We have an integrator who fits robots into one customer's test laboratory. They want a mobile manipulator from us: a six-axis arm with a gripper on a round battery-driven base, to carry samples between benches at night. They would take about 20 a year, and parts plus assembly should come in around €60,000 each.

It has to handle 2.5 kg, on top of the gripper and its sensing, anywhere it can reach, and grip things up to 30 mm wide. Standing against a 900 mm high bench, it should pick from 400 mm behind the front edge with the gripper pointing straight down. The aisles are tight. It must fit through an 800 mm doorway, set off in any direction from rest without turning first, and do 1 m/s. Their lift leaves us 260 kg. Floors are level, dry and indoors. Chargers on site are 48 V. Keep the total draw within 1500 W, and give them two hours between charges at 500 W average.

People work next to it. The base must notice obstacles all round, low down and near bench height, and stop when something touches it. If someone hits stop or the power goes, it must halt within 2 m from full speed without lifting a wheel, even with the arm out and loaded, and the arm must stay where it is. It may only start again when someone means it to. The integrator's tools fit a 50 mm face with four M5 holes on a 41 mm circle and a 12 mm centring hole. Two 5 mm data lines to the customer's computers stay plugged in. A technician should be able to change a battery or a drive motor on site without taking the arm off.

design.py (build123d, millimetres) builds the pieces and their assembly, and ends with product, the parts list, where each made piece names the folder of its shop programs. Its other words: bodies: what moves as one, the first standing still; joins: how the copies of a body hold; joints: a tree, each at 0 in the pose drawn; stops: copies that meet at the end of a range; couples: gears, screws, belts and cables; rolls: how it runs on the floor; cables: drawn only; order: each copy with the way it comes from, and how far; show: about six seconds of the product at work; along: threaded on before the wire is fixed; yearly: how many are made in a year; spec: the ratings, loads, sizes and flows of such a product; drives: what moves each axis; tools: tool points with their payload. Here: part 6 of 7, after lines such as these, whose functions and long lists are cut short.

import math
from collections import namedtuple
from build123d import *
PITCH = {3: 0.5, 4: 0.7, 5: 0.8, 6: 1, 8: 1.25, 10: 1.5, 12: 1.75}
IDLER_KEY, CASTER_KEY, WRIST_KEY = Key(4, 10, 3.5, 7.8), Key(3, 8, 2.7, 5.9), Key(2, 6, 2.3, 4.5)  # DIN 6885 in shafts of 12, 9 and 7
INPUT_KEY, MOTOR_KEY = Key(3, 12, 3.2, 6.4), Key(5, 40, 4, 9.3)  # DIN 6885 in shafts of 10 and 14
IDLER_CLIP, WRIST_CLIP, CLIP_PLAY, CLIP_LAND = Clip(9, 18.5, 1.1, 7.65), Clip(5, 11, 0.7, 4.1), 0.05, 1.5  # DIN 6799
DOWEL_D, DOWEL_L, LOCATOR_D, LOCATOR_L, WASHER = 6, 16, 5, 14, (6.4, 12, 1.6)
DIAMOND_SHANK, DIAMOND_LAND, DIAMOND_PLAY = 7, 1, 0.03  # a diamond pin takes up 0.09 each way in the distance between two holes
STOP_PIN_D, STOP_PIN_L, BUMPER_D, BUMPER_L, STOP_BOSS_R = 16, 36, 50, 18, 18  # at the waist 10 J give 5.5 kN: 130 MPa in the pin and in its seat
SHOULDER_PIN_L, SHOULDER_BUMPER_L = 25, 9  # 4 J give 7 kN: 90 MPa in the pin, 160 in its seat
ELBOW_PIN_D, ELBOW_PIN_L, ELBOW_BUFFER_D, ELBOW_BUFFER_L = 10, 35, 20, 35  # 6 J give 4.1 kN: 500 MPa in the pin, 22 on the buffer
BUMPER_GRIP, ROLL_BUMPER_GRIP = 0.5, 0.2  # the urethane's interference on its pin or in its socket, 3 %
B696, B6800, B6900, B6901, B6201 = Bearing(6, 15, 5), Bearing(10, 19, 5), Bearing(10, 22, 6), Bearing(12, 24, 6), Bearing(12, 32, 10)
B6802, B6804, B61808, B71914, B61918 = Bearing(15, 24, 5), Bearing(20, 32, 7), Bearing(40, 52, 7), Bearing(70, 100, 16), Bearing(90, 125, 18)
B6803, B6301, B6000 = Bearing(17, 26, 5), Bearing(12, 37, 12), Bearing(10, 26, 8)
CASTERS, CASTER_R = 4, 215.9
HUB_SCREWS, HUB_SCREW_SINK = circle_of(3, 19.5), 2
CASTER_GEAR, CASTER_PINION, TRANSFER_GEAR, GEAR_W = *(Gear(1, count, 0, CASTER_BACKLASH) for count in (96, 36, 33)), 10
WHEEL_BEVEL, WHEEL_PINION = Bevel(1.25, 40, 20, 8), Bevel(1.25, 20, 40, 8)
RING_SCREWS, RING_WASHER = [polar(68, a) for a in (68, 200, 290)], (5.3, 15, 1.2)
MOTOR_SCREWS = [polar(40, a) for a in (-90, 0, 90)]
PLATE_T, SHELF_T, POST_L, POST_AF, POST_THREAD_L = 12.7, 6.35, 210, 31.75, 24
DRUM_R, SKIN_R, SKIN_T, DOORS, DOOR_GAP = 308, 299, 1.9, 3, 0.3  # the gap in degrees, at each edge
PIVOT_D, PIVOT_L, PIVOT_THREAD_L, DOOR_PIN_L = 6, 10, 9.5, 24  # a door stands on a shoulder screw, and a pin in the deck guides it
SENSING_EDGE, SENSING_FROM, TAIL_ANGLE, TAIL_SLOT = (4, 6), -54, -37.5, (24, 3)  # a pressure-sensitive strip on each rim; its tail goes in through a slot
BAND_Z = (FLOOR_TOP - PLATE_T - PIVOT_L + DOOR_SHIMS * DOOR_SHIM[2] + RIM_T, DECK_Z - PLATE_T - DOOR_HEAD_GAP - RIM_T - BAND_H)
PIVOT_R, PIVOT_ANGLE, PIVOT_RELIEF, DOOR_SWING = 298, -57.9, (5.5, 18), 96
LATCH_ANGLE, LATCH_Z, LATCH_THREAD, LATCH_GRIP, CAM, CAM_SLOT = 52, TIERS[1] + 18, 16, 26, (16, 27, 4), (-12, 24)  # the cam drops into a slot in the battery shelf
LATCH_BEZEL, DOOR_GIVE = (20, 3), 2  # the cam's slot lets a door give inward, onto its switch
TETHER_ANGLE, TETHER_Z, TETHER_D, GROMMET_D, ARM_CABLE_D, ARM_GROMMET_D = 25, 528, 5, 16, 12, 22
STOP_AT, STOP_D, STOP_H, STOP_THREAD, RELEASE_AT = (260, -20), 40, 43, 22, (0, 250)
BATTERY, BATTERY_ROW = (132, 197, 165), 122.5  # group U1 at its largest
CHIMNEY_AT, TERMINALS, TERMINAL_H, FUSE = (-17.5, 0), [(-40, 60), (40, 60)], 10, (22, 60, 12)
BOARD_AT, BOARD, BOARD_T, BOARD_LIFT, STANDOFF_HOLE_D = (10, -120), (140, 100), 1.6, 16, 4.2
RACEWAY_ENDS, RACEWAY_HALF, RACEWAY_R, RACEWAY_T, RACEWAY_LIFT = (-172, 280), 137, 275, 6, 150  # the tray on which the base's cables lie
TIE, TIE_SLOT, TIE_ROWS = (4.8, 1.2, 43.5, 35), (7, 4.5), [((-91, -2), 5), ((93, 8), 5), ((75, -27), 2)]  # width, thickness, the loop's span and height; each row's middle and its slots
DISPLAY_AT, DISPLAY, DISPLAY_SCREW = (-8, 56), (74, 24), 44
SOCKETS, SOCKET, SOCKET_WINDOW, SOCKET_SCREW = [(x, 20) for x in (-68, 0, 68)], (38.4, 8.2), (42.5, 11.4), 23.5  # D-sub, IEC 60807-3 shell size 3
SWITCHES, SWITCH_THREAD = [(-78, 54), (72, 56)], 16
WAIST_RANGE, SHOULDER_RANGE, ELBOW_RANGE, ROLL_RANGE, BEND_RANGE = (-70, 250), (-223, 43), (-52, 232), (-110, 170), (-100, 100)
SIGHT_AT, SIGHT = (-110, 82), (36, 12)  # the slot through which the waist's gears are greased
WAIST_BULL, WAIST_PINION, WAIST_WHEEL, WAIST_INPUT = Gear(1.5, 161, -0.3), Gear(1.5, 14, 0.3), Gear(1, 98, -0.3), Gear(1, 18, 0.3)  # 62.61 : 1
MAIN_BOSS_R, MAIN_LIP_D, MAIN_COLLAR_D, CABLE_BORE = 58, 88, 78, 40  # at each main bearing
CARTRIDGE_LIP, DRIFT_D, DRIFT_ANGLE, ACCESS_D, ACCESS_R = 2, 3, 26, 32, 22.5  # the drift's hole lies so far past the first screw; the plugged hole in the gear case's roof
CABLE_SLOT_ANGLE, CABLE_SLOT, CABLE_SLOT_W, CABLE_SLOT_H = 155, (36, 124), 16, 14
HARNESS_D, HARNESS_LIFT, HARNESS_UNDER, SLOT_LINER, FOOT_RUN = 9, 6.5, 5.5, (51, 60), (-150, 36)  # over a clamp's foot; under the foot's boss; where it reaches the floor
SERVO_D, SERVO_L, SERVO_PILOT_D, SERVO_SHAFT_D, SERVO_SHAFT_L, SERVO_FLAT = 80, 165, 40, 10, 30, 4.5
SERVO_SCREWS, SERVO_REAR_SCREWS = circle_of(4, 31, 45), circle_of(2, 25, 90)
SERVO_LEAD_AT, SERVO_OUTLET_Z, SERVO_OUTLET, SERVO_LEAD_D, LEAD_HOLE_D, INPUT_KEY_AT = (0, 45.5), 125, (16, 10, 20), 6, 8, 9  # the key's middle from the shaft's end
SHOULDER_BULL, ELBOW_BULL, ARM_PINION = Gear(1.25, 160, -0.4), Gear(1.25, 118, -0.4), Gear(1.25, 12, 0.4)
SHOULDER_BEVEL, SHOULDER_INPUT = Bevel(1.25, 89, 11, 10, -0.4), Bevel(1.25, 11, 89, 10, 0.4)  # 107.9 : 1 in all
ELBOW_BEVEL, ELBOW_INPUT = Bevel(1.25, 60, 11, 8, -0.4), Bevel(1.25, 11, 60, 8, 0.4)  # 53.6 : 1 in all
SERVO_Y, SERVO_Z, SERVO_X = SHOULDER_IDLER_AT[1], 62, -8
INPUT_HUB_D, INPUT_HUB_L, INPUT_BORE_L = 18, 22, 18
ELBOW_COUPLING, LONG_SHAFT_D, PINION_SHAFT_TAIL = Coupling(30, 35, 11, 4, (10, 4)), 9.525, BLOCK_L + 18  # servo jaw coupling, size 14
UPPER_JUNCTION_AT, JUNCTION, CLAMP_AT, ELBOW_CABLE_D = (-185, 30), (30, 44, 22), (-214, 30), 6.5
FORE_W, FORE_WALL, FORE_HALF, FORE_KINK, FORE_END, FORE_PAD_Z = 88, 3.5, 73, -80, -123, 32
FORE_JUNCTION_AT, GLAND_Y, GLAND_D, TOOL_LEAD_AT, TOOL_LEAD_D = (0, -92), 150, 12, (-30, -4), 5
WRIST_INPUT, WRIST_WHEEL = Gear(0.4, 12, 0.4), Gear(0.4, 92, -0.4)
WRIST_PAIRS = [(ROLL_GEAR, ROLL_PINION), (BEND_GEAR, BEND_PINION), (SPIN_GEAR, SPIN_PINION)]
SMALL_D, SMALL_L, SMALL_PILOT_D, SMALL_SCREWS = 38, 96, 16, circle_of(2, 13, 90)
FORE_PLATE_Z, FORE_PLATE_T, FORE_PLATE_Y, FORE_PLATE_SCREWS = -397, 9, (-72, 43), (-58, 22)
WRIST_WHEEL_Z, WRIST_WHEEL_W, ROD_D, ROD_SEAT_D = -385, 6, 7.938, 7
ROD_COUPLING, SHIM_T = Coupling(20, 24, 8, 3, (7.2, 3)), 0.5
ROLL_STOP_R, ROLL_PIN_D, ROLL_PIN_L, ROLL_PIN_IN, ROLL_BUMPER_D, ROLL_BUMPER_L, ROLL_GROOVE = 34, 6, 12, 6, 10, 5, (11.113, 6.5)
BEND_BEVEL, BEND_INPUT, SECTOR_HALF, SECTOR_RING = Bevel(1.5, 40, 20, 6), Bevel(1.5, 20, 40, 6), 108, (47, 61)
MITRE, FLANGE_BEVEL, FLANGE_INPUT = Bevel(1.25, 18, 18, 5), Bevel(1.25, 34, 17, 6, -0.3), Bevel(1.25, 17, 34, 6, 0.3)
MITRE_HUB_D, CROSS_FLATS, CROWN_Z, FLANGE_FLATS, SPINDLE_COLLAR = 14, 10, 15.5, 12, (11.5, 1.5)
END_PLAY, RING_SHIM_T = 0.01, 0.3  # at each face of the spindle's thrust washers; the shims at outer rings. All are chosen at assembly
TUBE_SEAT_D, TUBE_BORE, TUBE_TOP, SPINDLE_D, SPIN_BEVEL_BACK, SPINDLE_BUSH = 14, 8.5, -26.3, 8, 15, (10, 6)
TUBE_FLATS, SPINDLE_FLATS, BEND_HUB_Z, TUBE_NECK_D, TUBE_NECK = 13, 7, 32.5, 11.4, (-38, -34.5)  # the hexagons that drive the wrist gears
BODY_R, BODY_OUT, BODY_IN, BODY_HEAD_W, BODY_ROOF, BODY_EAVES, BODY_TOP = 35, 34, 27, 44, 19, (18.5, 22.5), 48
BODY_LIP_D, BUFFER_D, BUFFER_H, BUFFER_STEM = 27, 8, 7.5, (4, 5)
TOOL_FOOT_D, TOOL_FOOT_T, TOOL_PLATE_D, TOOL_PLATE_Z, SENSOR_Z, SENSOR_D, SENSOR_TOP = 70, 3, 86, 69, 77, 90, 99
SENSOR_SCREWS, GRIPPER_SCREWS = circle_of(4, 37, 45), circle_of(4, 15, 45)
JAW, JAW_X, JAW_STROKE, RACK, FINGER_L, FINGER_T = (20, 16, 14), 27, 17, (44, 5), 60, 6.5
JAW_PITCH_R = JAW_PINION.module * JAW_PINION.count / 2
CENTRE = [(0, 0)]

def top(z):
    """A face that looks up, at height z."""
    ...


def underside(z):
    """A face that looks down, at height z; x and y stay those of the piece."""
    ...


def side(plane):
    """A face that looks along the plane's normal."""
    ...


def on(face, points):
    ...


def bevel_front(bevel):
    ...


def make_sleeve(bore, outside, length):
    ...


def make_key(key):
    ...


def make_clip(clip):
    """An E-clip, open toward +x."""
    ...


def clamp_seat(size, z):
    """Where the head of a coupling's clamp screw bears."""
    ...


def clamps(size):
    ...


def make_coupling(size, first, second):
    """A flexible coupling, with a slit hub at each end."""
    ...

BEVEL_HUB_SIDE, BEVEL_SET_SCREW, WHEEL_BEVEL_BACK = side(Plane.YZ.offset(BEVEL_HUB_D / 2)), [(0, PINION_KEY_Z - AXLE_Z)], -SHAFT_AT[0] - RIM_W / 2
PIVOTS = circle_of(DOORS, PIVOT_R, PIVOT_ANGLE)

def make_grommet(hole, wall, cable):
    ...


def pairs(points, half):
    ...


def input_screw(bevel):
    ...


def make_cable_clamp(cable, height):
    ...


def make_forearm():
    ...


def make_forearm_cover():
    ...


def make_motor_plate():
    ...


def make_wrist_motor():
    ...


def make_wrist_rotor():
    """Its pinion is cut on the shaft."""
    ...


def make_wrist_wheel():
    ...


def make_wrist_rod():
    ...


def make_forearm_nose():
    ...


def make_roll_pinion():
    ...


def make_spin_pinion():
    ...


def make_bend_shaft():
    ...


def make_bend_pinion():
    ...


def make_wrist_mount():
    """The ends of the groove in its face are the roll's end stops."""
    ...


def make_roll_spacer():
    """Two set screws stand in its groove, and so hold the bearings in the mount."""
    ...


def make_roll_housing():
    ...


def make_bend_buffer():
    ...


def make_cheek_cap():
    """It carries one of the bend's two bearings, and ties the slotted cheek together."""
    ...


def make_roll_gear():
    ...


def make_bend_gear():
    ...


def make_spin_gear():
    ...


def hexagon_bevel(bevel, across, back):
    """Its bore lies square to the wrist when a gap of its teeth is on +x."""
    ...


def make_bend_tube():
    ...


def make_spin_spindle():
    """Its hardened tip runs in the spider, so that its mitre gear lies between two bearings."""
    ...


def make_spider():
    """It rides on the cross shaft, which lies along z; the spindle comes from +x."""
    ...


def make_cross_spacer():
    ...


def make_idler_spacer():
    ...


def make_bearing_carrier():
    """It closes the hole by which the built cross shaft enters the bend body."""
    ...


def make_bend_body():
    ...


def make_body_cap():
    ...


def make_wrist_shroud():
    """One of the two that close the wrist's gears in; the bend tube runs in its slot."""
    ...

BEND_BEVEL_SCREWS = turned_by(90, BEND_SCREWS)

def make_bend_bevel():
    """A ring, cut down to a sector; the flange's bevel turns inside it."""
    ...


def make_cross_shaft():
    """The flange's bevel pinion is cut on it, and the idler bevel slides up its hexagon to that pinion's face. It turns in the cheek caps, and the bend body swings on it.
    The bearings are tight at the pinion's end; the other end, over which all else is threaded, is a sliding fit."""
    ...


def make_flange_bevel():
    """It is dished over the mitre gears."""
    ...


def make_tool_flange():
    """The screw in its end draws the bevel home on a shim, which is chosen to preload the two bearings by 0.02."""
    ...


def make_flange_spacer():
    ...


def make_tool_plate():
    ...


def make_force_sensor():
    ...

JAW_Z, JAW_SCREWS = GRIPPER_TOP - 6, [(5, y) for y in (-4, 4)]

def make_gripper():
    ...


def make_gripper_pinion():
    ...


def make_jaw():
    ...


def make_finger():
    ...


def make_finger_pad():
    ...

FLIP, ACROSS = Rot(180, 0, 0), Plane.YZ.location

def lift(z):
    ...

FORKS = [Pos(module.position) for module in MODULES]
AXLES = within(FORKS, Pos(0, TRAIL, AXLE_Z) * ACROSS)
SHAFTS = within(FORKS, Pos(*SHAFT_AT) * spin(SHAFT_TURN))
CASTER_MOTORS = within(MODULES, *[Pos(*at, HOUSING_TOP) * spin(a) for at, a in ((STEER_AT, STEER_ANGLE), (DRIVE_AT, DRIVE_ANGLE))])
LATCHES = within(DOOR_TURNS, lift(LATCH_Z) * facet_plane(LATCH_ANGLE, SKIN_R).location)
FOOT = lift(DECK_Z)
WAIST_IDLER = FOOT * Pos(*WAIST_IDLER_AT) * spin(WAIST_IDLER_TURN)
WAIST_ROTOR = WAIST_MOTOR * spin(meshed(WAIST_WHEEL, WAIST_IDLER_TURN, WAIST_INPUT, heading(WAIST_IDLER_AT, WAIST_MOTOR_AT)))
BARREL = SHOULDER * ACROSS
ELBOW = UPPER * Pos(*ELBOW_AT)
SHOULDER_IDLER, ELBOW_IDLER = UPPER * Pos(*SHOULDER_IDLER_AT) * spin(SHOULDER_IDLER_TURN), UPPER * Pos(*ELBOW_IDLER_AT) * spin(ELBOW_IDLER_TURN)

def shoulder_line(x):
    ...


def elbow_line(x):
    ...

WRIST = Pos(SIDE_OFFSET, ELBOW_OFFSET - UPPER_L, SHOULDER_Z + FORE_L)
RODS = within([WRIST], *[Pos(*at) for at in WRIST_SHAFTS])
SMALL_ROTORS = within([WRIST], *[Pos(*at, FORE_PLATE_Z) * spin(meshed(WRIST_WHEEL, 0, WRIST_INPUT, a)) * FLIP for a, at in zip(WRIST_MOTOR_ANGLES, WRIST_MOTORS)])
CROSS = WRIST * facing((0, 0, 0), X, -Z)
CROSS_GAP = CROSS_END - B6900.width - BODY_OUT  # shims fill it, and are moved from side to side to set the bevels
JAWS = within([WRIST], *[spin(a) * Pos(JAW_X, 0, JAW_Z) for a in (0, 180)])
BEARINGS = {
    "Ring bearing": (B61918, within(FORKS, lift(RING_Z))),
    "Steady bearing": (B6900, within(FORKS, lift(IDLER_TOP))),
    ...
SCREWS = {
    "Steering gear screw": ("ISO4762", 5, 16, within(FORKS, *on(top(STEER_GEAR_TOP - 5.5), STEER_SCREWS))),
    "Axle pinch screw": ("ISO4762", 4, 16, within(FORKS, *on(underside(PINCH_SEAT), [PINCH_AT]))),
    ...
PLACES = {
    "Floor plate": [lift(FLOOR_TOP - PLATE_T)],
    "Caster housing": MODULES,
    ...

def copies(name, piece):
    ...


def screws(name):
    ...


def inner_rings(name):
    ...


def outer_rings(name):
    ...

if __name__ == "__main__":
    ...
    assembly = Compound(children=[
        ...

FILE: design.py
        *copies("Cable clamp", make_cable_clamp(ELBOW_CABLE_D, HARNESS_LIFT + 4)),  # Cable clamp
        *copies("Harness clamp", make_cable_clamp(HARNESS_D, HARNESS_LIFT)),  # Harness clamp
        *copies("Forearm", make_forearm()),  # Forearm
        *copies("Forearm cover", make_forearm_cover()),  # Forearm cover
        *copies("Arm grommet", make_grommet(GLAND_D, FORE_WALL + 0.4, TOOL_LEAD_D)),  # Arm grommet
        *copies("Motor plate", make_motor_plate()),  # Motor plate
        *copies("Plate grommet", make_grommet(GLAND_D, FORE_PLATE_T, TOOL_LEAD_D)),  # Plate grommet
        *copies("Wrist motor", make_wrist_motor()),  # Wrist motor
        *copies("Wrist rotor", make_wrist_rotor()),  # Wrist rotor
        *copies("Wrist motor shim", make_sleeve(6.1, 10, 0.6)),  # Wrist motor shim
        *copies("Wrist wheel", make_wrist_wheel()),  # Wrist wheel
        *copies("Wrist rod", make_wrist_rod()),  # Wrist rod
        *copies("Wrist key", make_key(WRIST_KEY)),  # Wrist key
        *copies("Rod shim", make_sleeve(B696.bore + 0.1, 8.5, SHIM_T)),  # Rod shim
        *copies("Rod coupling", make_coupling(ROD_COUPLING, ROD_D, B6900.bore)),  # Rod coupling
        *copies("Forearm nose", make_forearm_nose()),  # Forearm nose
        *copies("Roll pinion", make_roll_pinion()),  # Roll pinion
        *copies("Bend shaft", make_bend_shaft()),  # Bend shaft
        *copies("Bend pinion", make_bend_pinion()),  # Bend pinion
        *copies("Spin pinion", make_spin_pinion()),  # Spin pinion
        *copies("Wrist mount", make_wrist_mount()),  # Wrist mount
        *copies("Roll spacer", make_roll_spacer()),  # Roll spacer
        *copies("Roll housing", make_roll_housing()),  # Roll housing
        *copies("Roll pin", make_sleeve(0, ROLL_PIN_D, ROLL_PIN_L)),  # Roll pin
        *copies("Roll bumper", make_sleeve(ROLL_PIN_D - ROLL_BUMPER_GRIP, ROLL_BUMPER_D, ROLL_BUMPER_L)),  # Roll bumper
        *copies("Bend buffer", make_bend_buffer()),  # Bend buffer
        *copies("Roll gear", make_roll_gear()),  # Roll gear
        *copies("Cheek cap", make_cheek_cap()),  # Cheek cap
        *copies("Bend tube", make_bend_tube()),  # Bend tube
        *copies("Spindle bush", make_sleeve(SPINDLE_D, *SPINDLE_BUSH)),  # Spindle bush
        *copies("Bend gear", make_bend_gear()),  # Bend gear
        *copies("Bend bevel pinion", hexagon_bevel(BEND_INPUT, TUBE_FLATS, [(20, BEND_HUB_Z)])),  # Bend bevel pinion
        *copies("Spin spindle", make_spin_spindle()),  # Spin spindle
        *copies("Spindle shim", make_sleeve(SPINDLE_D + 0.1, 12, SHIM_T)),  # Spindle shim
        *copies("Tube shim", make_sleeve(21, B6802.outside - 0.2, RING_SHIM_T)),  # Tube shim
        *copies("Spin gear", make_spin_gear()),  # Spin gear
        *copies("Spin bevel", hexagon_bevel(MITRE, SPINDLE_FLATS, [(MITRE_HUB_D, SPIN_BEVEL_BACK)])),  # Spin bevel
        *copies("Wrist clip", make_clip(WRIST_CLIP)),  # Wrist clip
        *copies("Bend body", make_bend_body()),  # Bend body
        *copies("Bend shim", make_sleeve(B6900.bore + 0.1, 13.5, SHIM_T)),  # Bend shim
        *copies("Cross shim", make_sleeve(B6900.bore + 0.1, 20, CROSS_GAP - SHIM_T)),  # Cross shim
        *copies("Spider", make_spider()),  # Spider
        *copies("Cross spacer", make_cross_spacer()),  # Cross spacer
        *copies("Idler spacer", make_idler_spacer()),  # Idler spacer
        *copies("Bearing carrier", make_bearing_carrier()),  # Bearing carrier
        *copies("Flange shim", make_sleeve(14, 19, SHIM_T)),  # Flange shim
        *copies("Spacer shim", make_sleeve(BODY_LIP_D + 1, B6804.outside - 0.2, RING_SHIM_T)),  # Spacer shim
        *copies("Body cap", make_body_cap()),  # Body cap
        *copies("Wrist shroud", make_wrist_shroud()),  # Wrist shroud
        *copies("Flange spacer", make_flange_spacer()),  # Flange spacer
        *copies("Bend bevel", make_bend_bevel()),  # Bend bevel
        *copies("Cross shaft", make_cross_shaft()),  # Cross shaft
        *copies("Idler bevel", hexagon_bevel(MITRE, CROSS_FLATS, [(MITRE_HUB_D, bevel_front(FLANGE_INPUT))])),  # Idler bevel
        *copies("Flange bevel", make_flange_bevel()),  # Flange bevel
        *copies("Crown washer", make_sleeve(*RING_WASHER)),  # Crown washer
        *copies("Tool flange", make_tool_flange()),  # Tool flange
        *copies("Tool plate", make_tool_plate()),  # Tool plate
        *copies("Force sensor", make_force_sensor()),  # Force sensor
        *copies("Gripper", make_gripper()),  # Gripper
        *copies("Gripper pinion", make_gripper_pinion()),  # Gripper pinion
        *copies("Gripper jaw", make_jaw()),  # Gripper jaw
        *copies("Finger", make_finger()),  # Finger
        *copies("Finger pad", make_finger_pad()),  # Finger pad
        *inner_rings("Ring bearing"),  # Ring bearing inner
        *outer_rings("Ring bearing"),  # Ring bearing outer
        *inner_rings("Steady bearing"),  # Steady bearing inner
        *outer_rings("Steady bearing"),  # Steady bearing outer
        *inner_rings("Shaft bearing"),  # Shaft bearing inner
        *outer_rings("Shaft bearing"),  # Shaft bearing outer
        *inner_rings("Wheel bearing"),  # Wheel bearing inner
        *outer_rings("Wheel bearing"),  # Wheel bearing outer
        *inner_rings("Main bearing"),  # Main bearing inner
        *outer_rings("Main bearing"),  # Main bearing outer
        *inner_rings("Idler bearing"),  # Idler bearing inner
        *outer_rings("Idler bearing"),  # Idler bearing outer
        *inner_rings("Shoulder idler bearing"),  # Shoulder idler bearing inner
        *outer_rings("Shoulder idler bearing"),  # Shoulder idler bearing outer
        *inner_rings("Block bearing"),  # Block bearing inner
        *outer_rings("Block bearing"),  # Block bearing outer
        *inner_rings("Rod bearing"),  # Rod bearing inner
        *outer_rings("Rod bearing"),  # Rod bearing outer
        *inner_rings("Pinion bearing"),  # Pinion bearing inner
        *outer_rings("Pinion bearing"),  # Pinion bearing outer
        *inner_rings("Roll bearing"),  # Roll bearing inner
        *outer_rings("Roll bearing"),  # Roll bearing outer
        *inner_rings("Tube bearing"),  # Tube bearing inner
        *outer_rings("Tube bearing"),  # Tube bearing outer
        *inner_rings("Bend bearing"),  # Bend bearing inner
        *outer_rings("Bend bearing"),  # Bend bearing outer
        *inner_rings("Cross bearing"),  # Cross bearing inner
        *outer_rings("Cross bearing"),  # Cross bearing outer
        *inner_rings("Flange bearing"),  # Flange bearing inner
        *outer_rings("Flange bearing"),  # Flange bearing outer
        *screws("Steering gear screw"),  # Steering gear screw
        *screws("Axle pinch screw"),  # Axle pinch screw
        *screws("Pinion set screw"),  # Pinion set screw
        *screws("Key set screw"),  # Key set screw
        *screws("Hub screw"),  # Hub screw
        *screws("Ring screw"),  # Ring screw
        *screws("Motor screw"),  # Motor screw
        *screws("Homing screw"),  # Homing screw
        *screws("Module screw"),  # Module screw
        *screws("Floor screw"),  # Floor screw
        *screws("Post stud"),  # Post stud
        *screws("Deck screw"),  # Deck screw
        *screws("Clamp stud"),  # Clamp stud
        *screws("Switch screw"),  # Switch screw
        *screws("Cable tray screw"),  # Cable tray screw
        *screws("Terminal screw"),  # Terminal screw
        *screws("Tray screw"),  # Tray screw
        *screws("Scanner screw"),  # Scanner screw
        *screws("Unit screw"),  # Unit screw
        *screws("Board screw"),  # Board screw
        *screws("Panel screw"),  # Panel screw
        *screws("Socket screw"),  # Socket screw
        *screws("Handle screw"),  # Handle screw
        *screws("Lug bolt"),  # Lug bolt
        *screws("Trunk screw"),  # Trunk screw
        *screws("Column screw"),  # Column screw
        *screws("Neck screw"),  # Neck screw
        *screws("Adapter screw"),  # Adapter screw
        *screws("Servo screw"),  # Servo screw
        *screws("Input set screw"),  # Input set screw
        *screws("Lid screw"),  # Lid screw
        *screws("Receptacle screw"),  # Receptacle screw
        *screws("Cap screw"),  # Cap screw
        *screws("Bull gear screw"),  # Bull gear screw
        *screws("Spindle screw"),  # Spindle screw
        *screws("Cartridge screw"),  # Cartridge screw
        *screws("Retainer screw"),  # Retainer screw
        *screws("Guard screw"),  # Guard screw
        *screws("Bulkhead screw"),  # Bulkhead screw
        *screws("Keeper screw"),  # Keeper screw
        *screws("Block screw"),  # Block screw
        *screws("Junction screw"),  # Junction screw
        *screws("Upper cover screw"),  # Upper cover screw
        *screws("Elbow screw"),  # Elbow screw
        *screws("Cable clamp screw"),  # Cable clamp screw
        *screws("Plate screw"),  # Plate screw
        *screws("Wrist motor screw"),  # Wrist motor screw
        *screws("Fore cover screw"),  # Fore cover screw
        *screws("Nose screw"),  # Nose screw
        *screws("Mount screw"),  # Mount screw
        *screws("Coupling screw"),  # Coupling screw
        *screws("Rod coupling screw"),  # Rod coupling screw
        *screws("Roll gear screw"),  # Roll gear screw
        *screws("Spacer set screw"),  # Spacer set screw
        *screws("Body cap screw"),  # Body cap screw
        *screws("Shroud screw"),  # Shroud screw
        *screws("Cheek screw"),  # Cheek screw
        *screws("Bevel screw"),  # Bevel screw
        *screws("Crown screw"),  # Crown screw
        *screws("Flange screw"),  # Flange screw
        *screws("Sensor screw"),  # Sensor screw
        *screws("Gripper screw"),  # Gripper screw
        *screws("Finger screw"),  # Finger screw
    ])


# ======== The product


def c(name, *numbers):
    """The copies of a piece: those numbered, or all."""
    return [f"{name}-{k}" for k in numbers or range(1, len(PLACES[name]) + 1)]


def every(*names):
    return [copy for name in names for copy in c(name)]


def share(k, parts, *names):
    """The copies that belong to the k-th of so many like assemblies."""
    return [copy for name in names for copy in c(name)[k * len(c(name)) // parts : (k + 1) * len(c(name)) // parts]]


def rings(name, *numbers):
    return c(name + " inner", *numbers) + c(name + " outer", *numbers)


ALU, SHEET, CAST = "aluminium 6061-T6", "aluminium 5052-H32", "aluminium A356"  # the castings are ordered in the T6 temper
ALLOY, CASE_STEEL, C45, WELDABLE = "alloy steel 42CrMo4", "case-hardening steel 16MnCr5", "steel C45", "structural steel S355"
WHITE, BLACK, DARK = "#f0efea paint", "#26262a paint", "#161618 paint"
MADE = [
    (ALU, "aluminium", "Caster housing, Fork, Wheel hub, Standoff, Lower post, Post, Battery shelf, Electronics shelf, Battery tray, Battery clamp, Motor adapter, Motor bulkhead, Pinion block, Motor plate, Roll spacer, Waist cartridge, Idler cartridge, Shoulder cartridge, Bearing carrier, Finger"),
    (ALU, "#8e9094 paint", "Deck"),
    (ALU, "#161618 anodised", "Handle, Wrist mount, Roll housing, Cheek cap, Bend body, Tool plate"),
    (ALU, WHITE, "Motor can, Can lid, Shoulder cap, Gear guard, Forearm nose"),
    ("aluminium 7075-T6", "aluminium", "Elbow spindle, Bearing keeper"),
    (SHEET, BLACK, "Scanner door, Rear door, Front door, Sonar band, Door rim, Connector panel"),
    (SHEET, WHITE, "Upper arm cover, Forearm cover"),
    (SHEET, "#161618 anodised", "Body cap, Wrist shroud"),
    (CAST, WHITE, "Foot, Trunk, Shoulder, Upper arm, Forearm"),
    (ALLOY, "steel", "Steering gear, Idler shaft, Reducing gear, Drive gear, Offset gear, Motor pinion, Drive shaft, Axle, Waist bull gear, Waist wheel, Waist pinion, Shoulder bull gear, Elbow bull gear, Pinion shaft, Wrist wheel, Bend shaft, Bend pinion, Roll gear, Bend gear, Spin gear, Bend tube, Spin spindle"),
    (ALLOY, "blackened steel", "Tool flange"),
    (CASE_STEEL, "steel", "Waist idler, Shoulder idler, Elbow idler, Roll pinion, Spin pinion"),
    (C45, "steel", "Axle spacer, Wheel sleeve, Shoulder spindle, Bearing retainer, Elbow shaft, Wrist rod, Flange spacer, Cross spacer, Idler spacer"),
    ("phosphor bronze", "bronze", "Spider"),
    ("stainless steel 304", "steel", "Preload shim"),
    (WELDABLE, BLACK, "Floor plate"),  # steel, for a low centre of mass
    (WELDABLE, "steel", "Column, Column foot, Column head"),
    ("acetal (POM)", "black plastic", "Cable tray"),
    ("rubber NBR", "black rubber", "Finger pad"),
    ("TPU", "#1b1b1b plastic", "Tread"),
    ("FR4", "green", "Stop board"),
]


def bought(name, finish="steel", grams=None, threads=None, **more):
    return {"bought": name, "finish": finish, **({"grams": grams} if grams else {}), **({"threads": threads} if threads else {}), **more}


def threads(face, points, size, depth, pitch=None, male=False):
    return [{"male": male, "d": size, "pitch": pitch or PITCH[size], "from": list(p.position), "to": list((p * lift(-depth)).position)} for p in on(face, points)]


def bevel_name(bevel, bore="bore H7"):
    return f"lapped straight bevel gear m{bevel.module} z{bevel.count} for z{bevel.mate}, case-hardened 60 HRC, {bore}"


def key(size):
    return bought(f"parallel key DIN 6885 A {size.width} x {size.width} x {size.length}", material="steel")


def grommet(hole, wall, cable):
    return bought(f"rubber strain-relief grommet for a {hole} mm hole, {wall:g} mm groove, {cable} mm cable", "black rubber", material="rubber")


def amplifier(rating, braking="short its motors through braking resistors"):
    return bought(f"four-channel current amplifier 48 V, {rating}, with 24 V relays that {braking} when they drop", "#30343a paint", 1100)


def urethane(name):
    return bought(f"urethane {name}, 95 Shore A", "black rubber", material="rubber")


def hard_pin(d, length):
    return bought(f"hardened dowel pin ISO 8734 {d} x {length}", material="steel")


def diamond_pin(d, length):
    return bought(f"hardened diamond locating pin {d} x {length}, ground, shank r6, head {d - DIAMOND_PLAY:g}", material="steel")


def chosen(name, thick):
    return bought(f"{name} x {thick:g}, chosen at assembly from a set in steps of 0.02", material="steel")


def clamp_threads(size, depth):
    return [thread for z in clamps(size) for thread in threads([clamp_seat(size, z)[0], lift(-size.screw_at[1] - 0.5)], CENTRE, size.screw, depth)]


def input_threads(bevel):
    return threads(side(Plane.YZ.offset(INPUT_HUB_D / 2)), [(0, input_screw(bevel))], 4, 4)


CASTER_MOTOR = "DC servo motor 48 V 300 W, 1.2 N m, 0.13 N m/A, with incremental encoder"
SERVO = "DC servo motor 40 V 160 W, 0.26 N m/A, with 24 V spring brake, encoder and potentiometer"
WRIST_MOTOR = "DC servo motor 40 V 80 W, 0.09 N m/A, with pinion shaft, encoder and potentiometer"
GRIPPER, ARM_CONNECTOR = "parallel gripper with servo motor and holding brake, 24 V 100 N", "keyed circular connector, shell size 24, 48 ways, 13 A, with angled plug"
KEYED, HEXAGON = "bore H7 with keyway", "hexagon bore"
DOOR_SENSOR = "buffer switch 24 V with rubber nose and 8k2 end resistor, closes at 30 N"
STOP_BUTTON, PANEL_SWITCH, LATCH = "emergency stop button, 40 mm mushroom, latching, 2 NC", "panel switch 16 mm, 24 V 3 A", "quarter-turn cam latch 16 mm, rear mounted, slotted, with spring detent, grip 26"

pieces = {name: {"folder": name.lower().replace(" ", "_"), "material": material, "finish": finish} for material, finish, names in MADE for name in names.split(", ")}
pieces |= {name: {"bought": f"{standard} M{size}x{length}"} for name, (standard, size, length, _) in SCREWS.items()}
BEARING_NAMES = {B696: "BEARING 696", B6803: "BEARING 6803", B6800: "BEARING 6800", B6000: "BEARING 6000", B6900: "BEARING 6900", B6901: "BEARING 6901", B6201: "BEARING 6201", B6802: "BEARING 6802", B6804: "BEARING 6804",
                 B6301: "ball bearing 6301-2Z, 12 x 37 x 12", B61808: "ball bearing 61808-2Z, 40 x 52 x 7", B71914: "angular contact ball bearing 71914, 70 x 100 x 16", B61918: "ball bearing 61918-2Z, 90 x 125 x 18"}
pieces |= {f"{name} {ring}": bought(BEARING_NAMES[size], material="steel") for name, (size, _) in BEARINGS.items() for ring in ("inner", "outer")}
pieces |= {
    "Homing magnet": {"bought": "MAGNET 6x3"},
    "Cluster bush": bought("sintered bronze bush 12 x 14 x 25", "bronze", material="bronze"),
    # The shop has no bevel gear generator, so the bevel pairs are bought as lapped sets, with their bores finished to order
    "Wheel pinion": bought(bevel_name(WHEEL_PINION, KEYED), threads=threads(BEVEL_HUB_SIDE, BEVEL_SET_SCREW, 4, 4.2), material="steel"),
    "Wheel bevel": bought(bevel_name(WHEEL_BEVEL), threads=threads(top(WHEEL_BEVEL_BACK), HUB_SCREWS, 3, 4.8), material="steel"),
    "Shoulder bevel": bought(bevel_name(SHOULDER_BEVEL, KEYED), material="steel"),
    "Shoulder bevel pinion": bought(bevel_name(SHOULDER_INPUT, KEYED), threads=input_threads(SHOULDER_INPUT), material="steel"),
    "Elbow bevel": bought(bevel_name(ELBOW_BEVEL, KEYED), material="steel"),
    "Elbow bevel pinion": bought(bevel_name(ELBOW_INPUT, KEYED), threads=input_threads(ELBOW_INPUT), material="steel"),
    "Bend bevel": bought(bevel_name(BEND_BEVEL), "blackened steel", threads=threads(top(BODY_IN), BEND_BEVEL_SCREWS, 3, 7), material="steel"),
    "Bend bevel pinion": bought(bevel_name(BEND_INPUT, HEXAGON), "blackened steel", material="steel"),
    "Idler bevel": bought(bevel_name(MITRE, HEXAGON), "blackened steel", material="steel"),
    "Spin bevel": bought(bevel_name(MITRE, HEXAGON), "blackened steel", material="steel"),
    "Cross shaft": bought(bevel_name(FLANGE_INPUT, "cut on a ground shaft with a hexagon"), "blackened steel", material="steel"),
    "Flange bevel": bought(bevel_name(FLANGE_BEVEL, HEXAGON), "blackened steel", material="steel"),
    "Crown washer": bought("large washer ISO 7093 M5", material="steel"),
    "Caster key": key(CASTER_KEY),
    "Motor key": key(MOTOR_KEY),
    "Ring washer": bought("large washer ISO 7093 M5", material="steel"),
    "Caster motor": bought(CASTER_MOTOR, DARK, 3100, threads(underside(0), MOTOR_SCREWS, 5, 13)),
    "Caster rotor": bought(CASTER_MOTOR, grams=850),
    "Caster motor shim": bought(CASTER_MOTOR),
    "Homing sensor": bought("Hall homing sensor 5 V", "black plastic", 8),
    "Battery": bought("sealed lead-acid battery 12 V 33 Ah, group U1", "#3c3f44 plastic", 10500, threads(top(BATTERY[2] + TERMINAL_H), TERMINALS, 6, TERMINAL_H)),
    "Main fuse": bought("battery terminal fuse 80 A 58 V, in its insulating holder", "#c0281e plastic", 60),
    "Edge trim": bought("rubber edge trim for 6.35 mm plate, cut to length", "black rubber", material="rubber"),
    "Clamp nut": {"bought": "ISO4032 M8"},
    "Laser scanner": bought("laser range scanner 24 V 20 W, 180 degrees, with a protective field and its relay contact", "#8d98a5 paint", 4500),
    "Computer": bought("industrial computer 24 V 90 W with 16 encoder inputs, 16 analogue inputs, 16 analogue outputs and a 5 V 3 A sensor supply", "aluminium", 4800),
    "Amplifier": amplifier("12 A and 16 A peak a channel, in two pairs, each with a preset limit on its two currents together", "put each pair's motors in series on one 3.3 ohm 50 W resistor"),
    "Arm amplifier": amplifier("8.25 A peak and a slow 4 A motor fuse a channel"),
    "Wrist amplifier": amplifier("4.23 A peak and a slow 2 A motor fuse a channel"),
    "Converter": bought("DC converter 48 V to 24 V 300 W, fused", "aluminium", 650),
    "Contactor": bought("DC contactor 48 V 100 A, 24 V coil, with mirror contact", "black plastic", 450),
    "Fuse block": bought("covered fuse block 58 V 100 A, two buses and a return bar, with fuses 2 x 25 A, 2 x 15 A, 2 x 10 A, 3 A", "black plastic", 180),
    "Battery switch": bought("battery isolator switch 48 V 100 A, lockable", "#c0281e plastic", 160),
    "Sonar supply": bought("DC converter 48 V to 5 V 12 A, with three sockets fused at 4 A that pass on a sensor bus", "aluminium", 260),
    "Edge relay": bought("safety relay 24 V for pressure-sensitive edges with 8k2 end resistors, six inputs, force-guided contacts", "#d8b020 plastic", 150),
    "Tray post": bought(f"hexagon spacer M5 x {RACEWAY_LIFT}, male and female", "aluminium", 22, threads(top(0), CENTRE, 5, 6, male=True) + threads(top(RACEWAY_LIFT), CENTRE, 5, 12)),
    "Cable tie": bought(f"nylon cable tie {TIE[0]} x 200", "black plastic", material="PA6"),
    "Door switch": bought(DOOR_SENSOR, "black plastic", 12),
    "Switch nose": bought(DOOR_SENSOR, "black rubber", material="rubber"),
    "Sensing edge": bought(f"pressure-sensitive edge {SENSING_EDGE[0]} x {SENSING_EDGE[1]}, self-adhesive, closes at 10 N, cut to length", "grey rubber", material="rubber"),
    "Door shim": bought("bronze thrust washer 6 x 12 x 1", "bronze", material="bronze"),
    "Board standoff": {"bought": f"STANDOFF M3x{BOARD_LIFT}"},
    "Display": bought("status display 5 V, 2 x 16 characters", "#9aa39a plastic", 45, threads(top(0), pairs(CENTRE, DISPLAY_SCREW), 3, 10)),
    "Data socket": bought("D-sub socket, 25 ways", "steel", 20, threads(top(0), pairs(CENTRE, SOCKET_SCREW), 3, 10)),
    "Charging socket": bought("power D-sub socket 5W5, 20 A", "steel", 25, threads(top(0), pairs(CENTRE, SOCKET_SCREW), 3, 10)),
    "Panel switch": bought(PANEL_SWITCH, "chrome", 18, threads(top(0), CENTRE, SWITCH_THREAD, 10, 1, True)),
    "Start button": bought("momentary push button 16 mm, 24 V 3 A, 1 NO", "chrome", 18, threads(top(0), CENTRE, SWITCH_THREAD, 10, 1, True)),
    "Panel switch nut": bought("panel nut M16 x 1", threads=threads(top(3), CENTRE, SWITCH_THREAD, 3, 1)),
    "Stop button": bought(STOP_BUTTON, "#c0281e plastic", 70, threads(top(0), CENTRE, STOP_THREAD, 13, 1.5, True)),
    "Release button": bought("guarded momentary push button 22 mm, 24 V 3 A, 2 NO", "black plastic", 50, threads(top(0), CENTRE, STOP_THREAD, 13, 1.5, True)),
    "Stop button nut": bought("panel nut M22 x 1.5", "black plastic", threads=threads(top(6), CENTRE, STOP_THREAD, 6, 1.5)),
    "Deck grommet": grommet(ARM_GROMMET_D, PLATE_T, ARM_CABLE_D),
    "Tether grommet": grommet(GROMMET_D, PLATE_T, TETHER_D),
    "Door grommet": grommet(GROMMET_D, SKIN_T + 0.2, TETHER_D),
    "Arm grommet": grommet(GLAND_D, FORE_WALL + 0.4, TOOL_LEAD_D),
    "Plate grommet": grommet(GLAND_D, FORE_PLATE_T, TOOL_LEAD_D),
    "Cable bush": bought("flanged nylon bush 36 x 40 x 6", "black plastic", material="PA6"),
    "Sonar": bought("electrostatic sonar module 5 V with infrared ranger", "#8b8b88 plastic", 25),
    "Pivot screw": bought(f"shoulder screw {PIVOT_D} x {PIVOT_L}, M5", threads=threads(top(-PIVOT_L), CENTRE, 5, PIVOT_THREAD_L, male=True), material="steel"),
    "Door pin": {"bought": f"ISO2338 {PIVOT_D}x{DOOR_PIN_L}"},
    "Door latch": bought(LATCH, BLACK, 22, threads(top(LATCH_BEZEL[1]), CENTRE, LATCH_THREAD, LATCH_BEZEL[1] + SKIN_T, 1, True)),
    "Latch cam": bought(LATCH, BLACK, 25),
    "Latch nut": bought("bezel nut M16 x 1", BLACK, threads=threads(top(LATCH_BEZEL[1]), CENTRE, LATCH_THREAD, LATCH_BEZEL[1], 1)),
    "Sight plug": bought(f"oval rubber blanking plug {SIGHT[0]} x {SIGHT[1]}", "black rubber", material="rubber"),
    "Access plug": bought(f"rubber blanking plug for a {ACCESS_D} mm hole", "#f0efea plastic", material="rubber"),
    "Slot liner": bought(f"slit rubber strain-relief block {CABLE_SLOT_W} x {CABLE_SLOT_H}, {HARNESS_D} mm cable", "black rubber", material="rubber"),
    "Column grommet": bought(f"rubber strain-relief grommet for a {CABLE_BORE + 4} mm bore, {HARNESS_D} mm cable", "black rubber", material="rubber"),
    "Lead grommet": bought(f"rubber sleeve grommet for an {LEAD_HOLE_D} mm hole, {SERVO_LEAD_D} mm cable", "black rubber", material="rubber"),
    "Harness clamp": bought(f"nylon cable clamp for a {HARNESS_D} mm cable", "black plastic", material="PA6"),
    "Stop pin": hard_pin(STOP_PIN_D, STOP_PIN_L),
    "Shoulder stop pin": hard_pin(STOP_PIN_D, SHOULDER_PIN_L),
    "Elbow stop pin": hard_pin(ELBOW_PIN_D, ELBOW_PIN_L),
    "Roll pin": {"bought": f"ISO2338 {ROLL_PIN_D}x{ROLL_PIN_L}"},
    "Bumper": urethane(f"bush {STOP_PIN_D - BUMPER_GRIP:g} x {BUMPER_D} x {BUMPER_L}"),
    "Shoulder bumper": urethane(f"bush {STOP_PIN_D - BUMPER_GRIP:g} x {BUMPER_D} x {SHOULDER_BUMPER_L}"),
    "Elbow buffer": urethane(f"rod {ELBOW_BUFFER_D + BUMPER_GRIP:g} x {ELBOW_BUFFER_L}"),
    "Roll bumper": bought(f"urethane bush {ROLL_PIN_D - ROLL_BUMPER_GRIP:g} x {ROLL_BUMPER_D} x {ROLL_BUMPER_L}, 90 Shore A", "black rubber", material="rubber"),
    "Bend buffer": bought(f"push-in urethane buffer {BUFFER_D} x {BUFFER_H}, 90 Shore A", "black rubber", material="rubber"),
    "Spindle dowel": diamond_pin(DOWEL_D, DOWEL_L),
    "Trunk diamond pin": diamond_pin(DOWEL_D, DOWEL_L),
    "Diamond pin": diamond_pin(LOCATOR_D, LOCATOR_L),
    "Locating pin": {"bought": f"ISO2338 {LOCATOR_D}x{LOCATOR_L}"},
    "Spindle washer": {"bought": "ISO7089 M6"},
    "Input key": key(INPUT_KEY),
    "Elbow grommet": bought(f"rubber strain-relief grommet for a {CABLE_BORE} mm bore, {ELBOW_CABLE_D} mm cable", "black rubber", material="rubber"),
    "Cable clamp": bought(f"nylon cable clamp for a {ELBOW_CABLE_D} mm cable", "black plastic", material="PA6"),
    "Trunk dowel": {"bought": f"ISO2338 {DOWEL_D}x{DOWEL_L}"},
    "Idler key": key(IDLER_KEY),
    "Idler clip": {"bought": f"DIN6799 {IDLER_CLIP.groove}"},
    "Wrist key": key(WRIST_KEY),
    "Wrist clip": {"bought": f"DIN6799 {WRIST_CLIP.groove}"},
    "Bend shim": chosen("shim washer 10 x 13.5", SHIM_T),
    "Cross shim": bought("shim washer 10 x 20 x 1", material="steel"),
    "Flange shim": chosen("shim washer 14 x 19", SHIM_T),
    "Spacer shim": chosen("bearing shim 28 x 32", RING_SHIM_T),
    "Tube shim": chosen("bearing shim 21 x 24", RING_SHIM_T),

    "Servo": bought(SERVO, DARK, 1950, threads(underside(0), SERVO_SCREWS, 5, 12) + threads(top(SERVO_L), SERVO_REAR_SCREWS, 4, 10)),
    "Servo rotor": bought(SERVO, grams=650),
    "Receptacle": bought(ARM_CONNECTOR, DARK, 70),
    "Arm plug": bought(ARM_CONNECTOR, "aluminium", 110),
    "Beam coupling": bought("backlash-free clamping jaw coupling 30 x 35, 98 Shore A insert, 12.5 N m rated, 25 N m peak, bores 9.525 and 10", "aluminium", 45, clamp_threads(ELBOW_COUPLING, 8.5)),
    "Junction": bought("keyed harness connector block, 10 A a way", "black plastic", 25),
    "Wrist motor": bought(WRIST_MOTOR, DARK, 340, threads(underside(0), SMALL_SCREWS, 3, 7)),
    "Wrist rotor": bought(WRIST_MOTOR, grams=100),
    "Wrist motor shim": bought(WRIST_MOTOR),
    "Rod shim": bought("shim washer 6 x 8.5 x 0.5", material="steel"),
    "Rod coupling": bought("backlash-free clamping jaw coupling 20 x 24, 5 N m, bores 7.938 and 10", "aluminium", 17, clamp_threads(ROD_COUPLING, 5.5)),
    "Spindle bush": bought("PTFE-lined steel-backed bush 8 x 10 x 6", "bronze", material="bronze"),
    "Spindle shim": chosen("bronze thrust washer 8 x 12", SHIM_T) | {"finish": "bronze", "material": "bronze"},
    "Force sensor": bought("six-axis force sensor 200 N, 90 x 22", "#85878a paint", 380),
    "Gripper": bought(GRIPPER, "aluminium", 620, threads(underside(SENSOR_TOP), GRIPPER_SCREWS, 4, 10)),
    "Gripper pinion": bought(GRIPPER, material="steel"),
    "Gripper jaw": bought(GRIPPER, "aluminium", 25, threads(top(JAW[2]), JAW_SCREWS, 3, 8)),
}

# ---- Bodies, joints and gearing
bodies, joints, couples, drives, stops = {"base": ["Floor plate-1"]}, [], [], [], []


def hinge(name, parent, members, frame, limits=None, body=None, **more):
    """A body that turns about the frame's z axis."""
    bodies[body or name] = members
    joints.append({"name": name, "type": "hinge", "on": parent, "moves": body or name, "at": list(frame.position), "axis": list(frame.z_axis.direction), **({"range": list(limits)} if limits else {}), **more})


def geared(follower, driver, ratio, own, other):
    couples.append({"follows": follower, "drive": driver, "ratio": ratio, "between": [*own, *other]})


def step_up(gear, pinion):
    return -gear.count / pinion.count


def driven(joint, case, rotor, rated, peak, speed, **more):
    drives.append({"joint": joint, "by": [*case, *rotor], "rated": rated, "peak": peak, "speed": speed, **more})


def stopped(joint, limits, *pairs):
    stops.extend({"joint": joint, "at": at, "between": pair} for at, pair in zip(limits, pairs))


# A shaft that two axes turn at once (a caster's drive motor, the coupled wrist) has one pair of bearings, and turns by the sum of both.
# A couple has one driver, so here the shaft has a hinge for each share, and its floating end-play shims ride between them
for k in range(CASTERS):
    n, steer_motor, drive_motor = k + 1, 2 * k + 1, 2 * k + 2

    def own(*names):
        return share(k, CASTERS, *names)

    def rotor(number):
        return c("Caster rotor", number) + c("Motor pinion", number) + c("Motor key", number) + c("Pinion set screw", number)

    hinge(f"steer {n}", "base", own("Fork", "Homing magnet", "Steering gear", "Steering gear screw", "Idler shaft", "Axle", "Axle spacer", "Wheel sleeve", "Axle pinch screw", "Ring bearing inner", "Steady bearing inner", "Shaft bearing outer", "Wheel bearing inner"), FORKS[k], body=f"fork {n}")
    hinge(f"wheel {n}", f"fork {n}", own("Wheel hub", "Tread", "Wheel bevel", "Hub screw", "Wheel bearing outer"), AXLES[k])
    hinge(f"drive shaft {n}", f"fork {n}", own("Drive shaft", "Wheel pinion", "Offset gear", "Caster key", "Key set screw", "Shaft bearing inner"), SHAFTS[k])
    hinge(f"cluster {n}", f"fork {n}", own("Reducing gear", "Drive gear", "Cluster bush"), FORKS[k])
    hinge(f"steer rotor {n}", "base", rotor(steer_motor) + c("Caster motor shim", steer_motor), CASTER_MOTORS[2 * k])
    hinge(f"drive shim {n}", "base", c("Caster motor shim", drive_motor), CASTER_MOTORS[2 * k + 1])
    hinge(f"drive rotor {n}", f"drive shim {n}", rotor(drive_motor), CASTER_MOTORS[2 * k + 1])
    geared(f"drive shaft {n}", f"wheel {n}", step_up(WHEEL_BEVEL, WHEEL_PINION), own("Wheel pinion"), own("Wheel bevel"))
    geared(f"cluster {n}", f"drive shaft {n}", -1, own("Reducing gear"), own("Offset gear"))
    geared(f"steer rotor {n}", f"steer {n}", step_up(CASTER_GEAR, CASTER_PINION), c("Motor pinion", steer_motor), own("Steering gear"))
    for follower, driver in ((f"drive shim {n}", f"steer {n}"), (f"drive rotor {n}", f"cluster {n}")):
        geared(follower, driver, step_up(CASTER_GEAR, CASTER_PINION), c("Motor pinion", drive_motor), own("Drive gear"))
    driven(f"steer {n}", c("Caster motor", steer_motor), c("Caster rotor", steer_motor), 3, 5.5, 3600)  # 2.3 on the floor, and 3.2 against the wheel's drive; with the trail, 1.25 m/s across the wheel
    driven(f"wheel {n}", c("Caster motor", drive_motor), c("Caster rotor", drive_motor), 5.8, 6.3, 1300, **{"with": f"steer {n}"})  # the bare base's 2 m/s2; under the arm the amplifiers' preset allows 2.5

DOOR_SKINS = every("Scanner door", "Rear door", "Front door")
for k, skin in enumerate(DOOR_SKINS):
    n, cam = k + 1, c("Latch cam", k + 1)
    door = [skin, *share(k, DOORS, "Sonar band", "Door rim", "Sensing edge", "Sonar", "Door latch", "Latch nut"), *c("Door grommet") * (k == 0)]
    hinge(f"door {n}", "base", door, Pos(*PIVOTS[k], BAND_Z[0]) * FLIP, (0, DOOR_SWING), after={f"latch {n}": 90}, holds_by=cam + c("Battery shelf"))
    hinge(f"latch {n}", f"door {n}", cam, LATCHES[k], (0, 90), holds_by=cam + c("Door latch", n))

# The arm's rated torques are those at its motors' fuses, 4 A and 2 A; its peaks those at 8.25 A and 4.23 A
RETAINING = ("Bearing retainer", "Cable bush", "Retainer screw")
shoulder = every("Shoulder", "Column", "Column foot", "Column head", "Column grommet", "Waist bull gear", "Column screw", "Neck screw", "Shoulder cap", "Cap screw", "Shoulder bull gear", "Bull gear screw")
hinge("waist", "base", shoulder + share(0, 2, *RETAINING) + c("Preload shim", 1) + c("Main bearing inner", 1, 2) + c("Main bearing outer", 3, 4) + c("Stop pin", 1) + c("Shoulder stop pin", 1) + c("Shoulder bumper"), FOOT, WAIST_RANGE, "column")
stopped("waist", WAIST_RANGE, *[c("Stop pin", 1) + c("Bumper")] * 2)
hinge("waist idler", "base", every("Waist idler", "Waist wheel") + c("Idler key", 1) + c("Idler bearing inner", 1, 4), WAIST_IDLER)
hinge("waist rotor", "base", c("Servo rotor", 1) + c("Waist pinion") + c("Input key", 3) + c("Input set screw", 1), WAIST_ROTOR)
geared("waist idler", "waist", step_up(WAIST_BULL, WAIST_PINION), c("Waist idler"), c("Waist bull gear"))
geared("waist rotor", "waist idler", step_up(WAIST_WHEEL, WAIST_INPUT), c("Waist pinion"), c("Waist wheel"))
driven("waist", c("Servo", 1), c("Servo rotor", 1), 47, 98, 82, brake=True)

upper_arm = every("Upper arm", "Upper arm cover", "Upper cover screw", "Shoulder spindle", "Spindle screw", "Bearing keeper", "Keeper screw", "Gear guard", "Guard screw", "Motor bulkhead", "Bulkhead screw", "Pinion block", "Block screw", "Block bearing outer")
upper_arm += every("Spindle dowel", "Locating pin", "Diamond pin", "Cable clamp", "Shoulder cartridge", "Shoulder idler bearing outer", "Idler cartridge", "Elbow buffer") + c("Cartridge screw")[2:] + share(0, 2, "Spindle washer") + c("Shoulder stop pin", 2, 3) + c("Harness clamp", 2) + c("Cable clamp screw", 1, 3)
upper_arm += share(1, 2, *RETAINING) + c("Preload shim", 2) + c("Main bearing inner", 3, 4) + c("Main bearing outer", 5, 6) + c("Idler bearing outer", 2, 3, 5) + c("Servo", 2, 3) + c("Servo screw")[4:] + share(0, 3, "Junction", "Junction screw")
hinge("shoulder", "column", upper_arm, BARREL, SHOULDER_RANGE, "upper arm")
stopped("shoulder", SHOULDER_RANGE, *[c("Shoulder bumper") + c("Shoulder stop pin", k) for k in (3, 2)])
hinge("shoulder idler", "upper arm", every("Shoulder idler", "Shoulder bevel", "Shoulder idler bearing inner") + c("Idler key", 2) + c("Idler clip", 1) + c("Idler bearing inner", 2), SHOULDER_IDLER)
hinge("shoulder rotor", "upper arm", c("Servo rotor", 2) + c("Shoulder bevel pinion") + c("Input key", 1) + c("Input set screw", 2), shoulder_line(SERVO_X))
geared("shoulder idler", "shoulder", -step_up(SHOULDER_BULL, ARM_PINION), c("Shoulder idler"), c("Shoulder bull gear"))
geared("shoulder rotor", "shoulder idler", -step_up(SHOULDER_BEVEL, SHOULDER_INPUT), c("Shoulder bevel pinion"), c("Shoulder bevel"))
driven("shoulder", c("Servo", 2), c("Servo rotor", 2), 94, 195, 54, brake=True)

forearm = every("Forearm", "Forearm cover", "Fore cover screw", "Arm grommet", "Elbow spindle", "Elbow bull gear", "Elbow grommet", "Elbow screw", "Motor plate", "Plate grommet", "Plate screw", "Wrist motor", "Wrist motor screw", "Rod bearing outer", "Forearm nose", "Nose screw", "Pinion bearing outer", "Wrist mount", "Mount screw", "Roll bearing outer", "Roll spacer", "Spacer set screw")
hinge("elbow", "upper arm", forearm + c("Preload shim", 3) + c("Main bearing inner", 5, 6) + share(1, 3, "Junction", "Junction screw") + share(1, 2, "Spindle washer") + c("Elbow stop pin"), ELBOW, ELBOW_RANGE, "forearm")
stopped("elbow", ELBOW_RANGE, *[c("Elbow stop pin") + c("Elbow buffer", k) for k in (1, 2)])
hinge("elbow idler", "upper arm", every("Elbow idler", "Elbow bevel") + c("Idler key", 3) + c("Idler clip", 2, 3) + c("Idler bearing inner", 3, 5), ELBOW_IDLER)
hinge("elbow rotor", "upper arm", c("Servo rotor", 3) + every("Elbow bevel pinion", "Pinion shaft", "Elbow shaft", "Beam coupling", "Coupling screw", "Block bearing inner") + c("Input key", 2) + c("Input set screw", 3), elbow_line(SERVO_X))
geared("elbow idler", "elbow", step_up(ELBOW_BULL, ARM_PINION), c("Elbow idler"), c("Elbow bull gear"))
geared("elbow rotor", "elbow idler", step_up(ELBOW_BEVEL, ELBOW_INPUT), c("Elbow bevel pinion"), c("Elbow bevel"))
driven("elbow", c("Servo", 3), c("Servo rotor", 3), 43, 89, 122, brake=True)

hinge("wrist roll", "forearm", every("Roll housing", "Roll gear", "Roll gear screw", "Roll bearing inner", "Tube bearing outer", "Cheek cap", "Cheek screw", "Roll pin", "Roll bumper", "Bend buffer", "Tube shim", "Spider") + c("Bend bearing outer", 2, 3), WRIST, ROLL_RANGE, "roll housing")
stopped("wrist roll", ROLL_RANGE, *[every("Roll bumper", "Wrist mount")] * 2)
hinge("wrist bend", "roll housing", every("Bend body", "Bend bevel", "Bevel screw", "Flange bearing outer", "Flange spacer", "Body cap", "Body cap screw", "Wrist shroud", "Shroud screw", "Spacer shim", "Bearing carrier", "Cross bearing outer") + c("Bend bearing outer", 1), CROSS, BEND_RANGE, "bend body")
stopped("wrist bend", BEND_RANGE, c("Wrist shroud", 1) + c("Bend buffer", 2), c("Wrist shroud", 2) + c("Bend buffer", 1))
hinge("flange", "bend body", every("Tool flange", "Flange bearing inner", "Flange shim", "Flange bevel", "Crown washer", "Crown screw", "Tool plate", "Flange screw", "Force sensor", "Sensor screw", "Gripper", "Gripper screw"), WRIST, [-266, 266])
hinge("bend tube", "roll housing", every("Bend tube", "Bend gear", "Bend bevel pinion", "Tube bearing inner", "Spindle bush"), WRIST)
hinge("cross shaft", "bend body", every("Cross shaft", "Idler bevel", "Bend bearing inner", "Cross bearing inner", "Bend shim", "Cross shim", "Cross spacer", "Idler spacer"), CROSS)
hinge("spindle shim", "roll housing", c("Spindle shim", 1), WRIST)
hinge("spin spindle", "spindle shim", every("Spin spindle", "Spin gear", "Spin bevel", "Wrist clip") + c("Spindle shim", 2), WRIST)
geared("bend tube", "wrist bend", step_up(BEND_BEVEL, BEND_INPUT), c("Bend bevel pinion"), c("Bend bevel"))
geared("cross shaft", "flange", step_up(FLANGE_BEVEL, FLANGE_INPUT), c("Cross shaft"), c("Flange bevel"))
for follower, driver in (("spindle shim", "wrist bend"), ("spin spindle", "cross shaft")):
    geared(follower, driver, 1, c("Spin bevel"), c("Idler bevel"))
WRIST_TRAINS = [  # name, what turns its wheel, the wheel, the pinion's pieces
    ("roll", ["wrist roll"], "Roll gear", c("Roll pinion")),
    ("bend", ["wrist roll", "bend tube"], "Bend gear", every("Bend pinion", "Bend shaft") + c("Wrist key", 4)),
    ("spin", ["wrist roll", "spindle shim", "spin spindle"], "Spin gear", c("Spin pinion")),
]
for k, (train, drivers, wheel, pinion) in enumerate(WRIST_TRAINS):
    rod_parent = rotor_parent = "forearm"
    rod_shims, rotor_shims = share(k, 3, "Rod shim"), share(k, 3, "Wrist motor shim")
    shaft = share(k, 3, "Wrist rod", "Wrist wheel", "Rod coupling", "Rod coupling screw", "Rod bearing inner", "Pinion bearing inner") + c("Wrist key", k + 1) + pinion
    for m, driver in enumerate(drivers):
        last = driver == drivers[-1]
        rod, motor = (f"{train} rod", f"{train} rotor") if last else (f"{train} rod shim {m + 1}", f"{train} rotor shim {m + 1}")
        hinge(rod, rod_parent, shaft + rod_shims[m:] if last else [rod_shims[m]], RODS[k])
        hinge(motor, rotor_parent, c("Wrist rotor", k + 1) + rotor_shims[m:] if last else [rotor_shims[m]], SMALL_ROTORS[k] * FLIP)
        geared(rod, driver, step_up(*WRIST_PAIRS[k]), pinion[:1], c(wheel))
        geared(motor, rod, step_up(WRIST_WHEEL, WRIST_INPUT), c("Wrist rotor", k + 1), c("Wrist wheel", k + 1))
        rod_parent, rotor_parent = rod, motor
driven("wrist roll", c("Wrist motor", 1), c("Wrist rotor", 1), 11, 24, 228)
driven("wrist bend", c("Wrist motor", 2), c("Wrist rotor", 2), 9.5, 20, 241, **{"with": "wrist roll"})
driven("flange", c("Wrist motor", 3), c("Wrist rotor", 3), 10, 21, 228, **{"with": "wrist bend"})  # and with wrist roll too

for k, name in enumerate(("grip", "second jaw")):
    bodies[name] = share(k, 2, "Gripper jaw", "Finger", "Finger pad", "Finger screw")
    joints.append({"name": name, "type": "slide", "on": "flange", "moves": name, "at": list(JAWS[k].position), "axis": list(-JAWS[k].x_axis.direction), "range": [0, JAW_STROKE]})
hinge("jaw pinion", "flange", c("Gripper pinion"), WRIST)
geared("jaw pinion", "grip", math.degrees(1 / JAW_PITCH_R), c("Gripper pinion"), c("Gripper jaw", 1))
geared("second jaw", "jaw pinion", math.radians(JAW_PITCH_R), c("Gripper jaw", 2), c("Gripper pinion"))
driven("grip", c("Gripper"), c("Gripper pinion"), 100, 140, 40, brake=True)


# ---- Joins
def joined(how, many, few):
    """Each of many with its share of few."""
    many, few = (c(v) if isinstance(v, str) else v for v in (many, few))
    return [[copy, few[k * len(few) // len(many)], how] for k, copy in enumerate(many)]


# Bought rings, bushes, dowels and standoffs are drawn at their nominal sizes; their grip lies in the tolerances, k5 and H7 to N7
BEARING_SEATS = {  # the shafts in the inner rings, the housings round the outer ones
    "Ring bearing": ("Fork", "Caster housing"),
    "Steady bearing": ("Idler shaft", "Caster housing"),
    "Shaft bearing": ("Drive shaft", "Fork"),
    "Main bearing": (every("Waist bull gear", "Column head", "Shoulder spindle", "Shoulder spindle", "Elbow spindle", "Elbow spindle"), every("Foot", "Trunk", "Shoulder", "Shoulder", "Upper arm", "Upper arm")),
    "Idler bearing": (every("Waist idler", "Shoulder idler", "Elbow idler", "Waist idler", "Elbow idler"), every("Waist cartridge", "Shoulder cartridge", "Idler cartridge", "Waist cartridge", "Idler cartridge")),
    "Shoulder idler bearing": ("Shoulder idler", "Shoulder cartridge"),
    "Block bearing": ("Pinion shaft", "Pinion block"),
    "Rod bearing": ("Wrist rod", "Motor plate"),
    "Pinion bearing": (every("Roll pinion", "Bend shaft", "Spin pinion"), "Forearm nose"),
    "Roll bearing": ("Roll housing",),
    "Tube bearing": ("Bend tube", "Roll housing"),
    "Cross bearing": ("Cross shaft", "Bearing carrier"),
    "Flange bearing": ("Tool flange", "Bend body"),
}
PRESSED = [
    ("Wheel bearing outer", "Wheel hub"), ("Idler shaft", "Fork"), ("Cluster bush", "Reducing gear"), ("Drive gear", "Reducing gear"), ("Offset gear", "Drive shaft"), ("Wheel pinion", "Drive shaft"),
    ("Board standoff", "Electronics shelf"), (every("Trunk dowel", "Trunk diamond pin"), "Foot"), ("Waist wheel", "Waist idler"), ("Shoulder bevel", "Shoulder idler"), ("Elbow bevel", "Elbow idler"),
    ("Bend gear", "Bend tube"), ("Bend bevel pinion", "Bend tube"), ("Spindle bush", "Bend tube"), ("Spin gear", "Spin spindle"),
    ("Spin bevel", "Spin spindle"), ("Bearing carrier", "Bend body"), ("Flange bevel", "Tool flange"), ("Door pin", "Deck"), ("Sight plug", "Trunk"), ("Spindle dowel", "Shoulder spindle"), (every("Locating pin", "Diamond pin"), "Upper arm"),
    (c("Stop pin", 2), "Foot"), (c("Shoulder stop pin", 2, 3), "Upper arm"), ("Bumper", c("Stop pin", 2)), ("Shoulder bumper", c("Shoulder stop pin", 1)), ("Elbow buffer", "Upper arm"),
    (c("Bend bearing inner", 2), "Cross shaft"), ("Bend bearing outer", every("Bend body", "Cheek cap")), ("Access plug", "Trunk"), ("Slot liner", "Foot"), ("Column grommet", "Column head"), ("Lead grommet", "Motor adapter"),
    ("Roll pin", "Roll housing"), ("Roll bumper", "Roll pin"), ("Bend buffer", "Roll housing"), ("Elbow grommet", "Elbow bull gear"),
]
joins = [join for pair in PRESSED for join in joined("press", *pair)]
joins += [join for name, seats in BEARING_SEATS.items() for ring, seat in zip((" inner", " outer"), seats) for join in joined("press", name + ring, seat)]
# Retaining compound, on seats too small or too thin for a press fit; the gears have keys as well
joins += joined("glue", "Wrist wheel", "Wrist rod") + joined("glue", "Bend pinion", "Bend shaft") + joined("glue", "Roll bearing outer", "Wrist mount")
joins += joined("glue", c("Stop pin", 1) + c("Shoulder stop pin", 1) + c("Elbow stop pin"), every("Waist bull gear", "Shoulder bull gear", "Elbow bull gear"))
joins += joined("glue", "Idler bevel", "Cross shaft") + joined("glue", "Sensing edge", "Door rim")
joins += joined("overmould", "Tread", "Wheel hub") + joined("glue", "Homing magnet", "Fork") + joined("glue", "Sonar", "Sonar band") + joined("glue", "Motor can", "Can lid") + joined("glue", "Finger pad", "Finger")
joins += joined("snap", every("Deck grommet", "Tether grommet"), "Deck") + joined("snap", "Door grommet", "Scanner door") + joined("snap", "Arm grommet", "Forearm") + joined("snap", "Plate grommet", "Motor plate")
joins += joined("tie", "Cable tie", "Cable tray")
joins += joined("snap", "Edge trim", every("Battery shelf", "Battery clamp", "Electronics shelf"))
joins += joined("snap", "Idler clip", every("Shoulder idler", "Elbow idler", "Elbow idler")) + joined("snap", "Wrist clip", "Spin spindle")
joins += joined("clamp", "Fork", "Axle") + joined("clamp", "Beam coupling", "Elbow shaft") + joined("clamp", "Beam coupling", c("Servo rotor", 3) + c("Pinion shaft"))
joins += joined("clamp", "Rod coupling", "Wrist rod") + joined("clamp", "Rod coupling", every("Roll pinion", "Bend shaft", "Spin pinion"))
# TIG welds: the doors are stitched from inside, the column's ends are welded all round
joins += joined("weld", "Door rim", "Sonar band") + joined("weld", [rim for k, rim in enumerate(c("Door rim")) if k % 4 in (1, 2)], DOOR_SKINS) + joined("weld", every("Column foot", "Column head"), "Column")
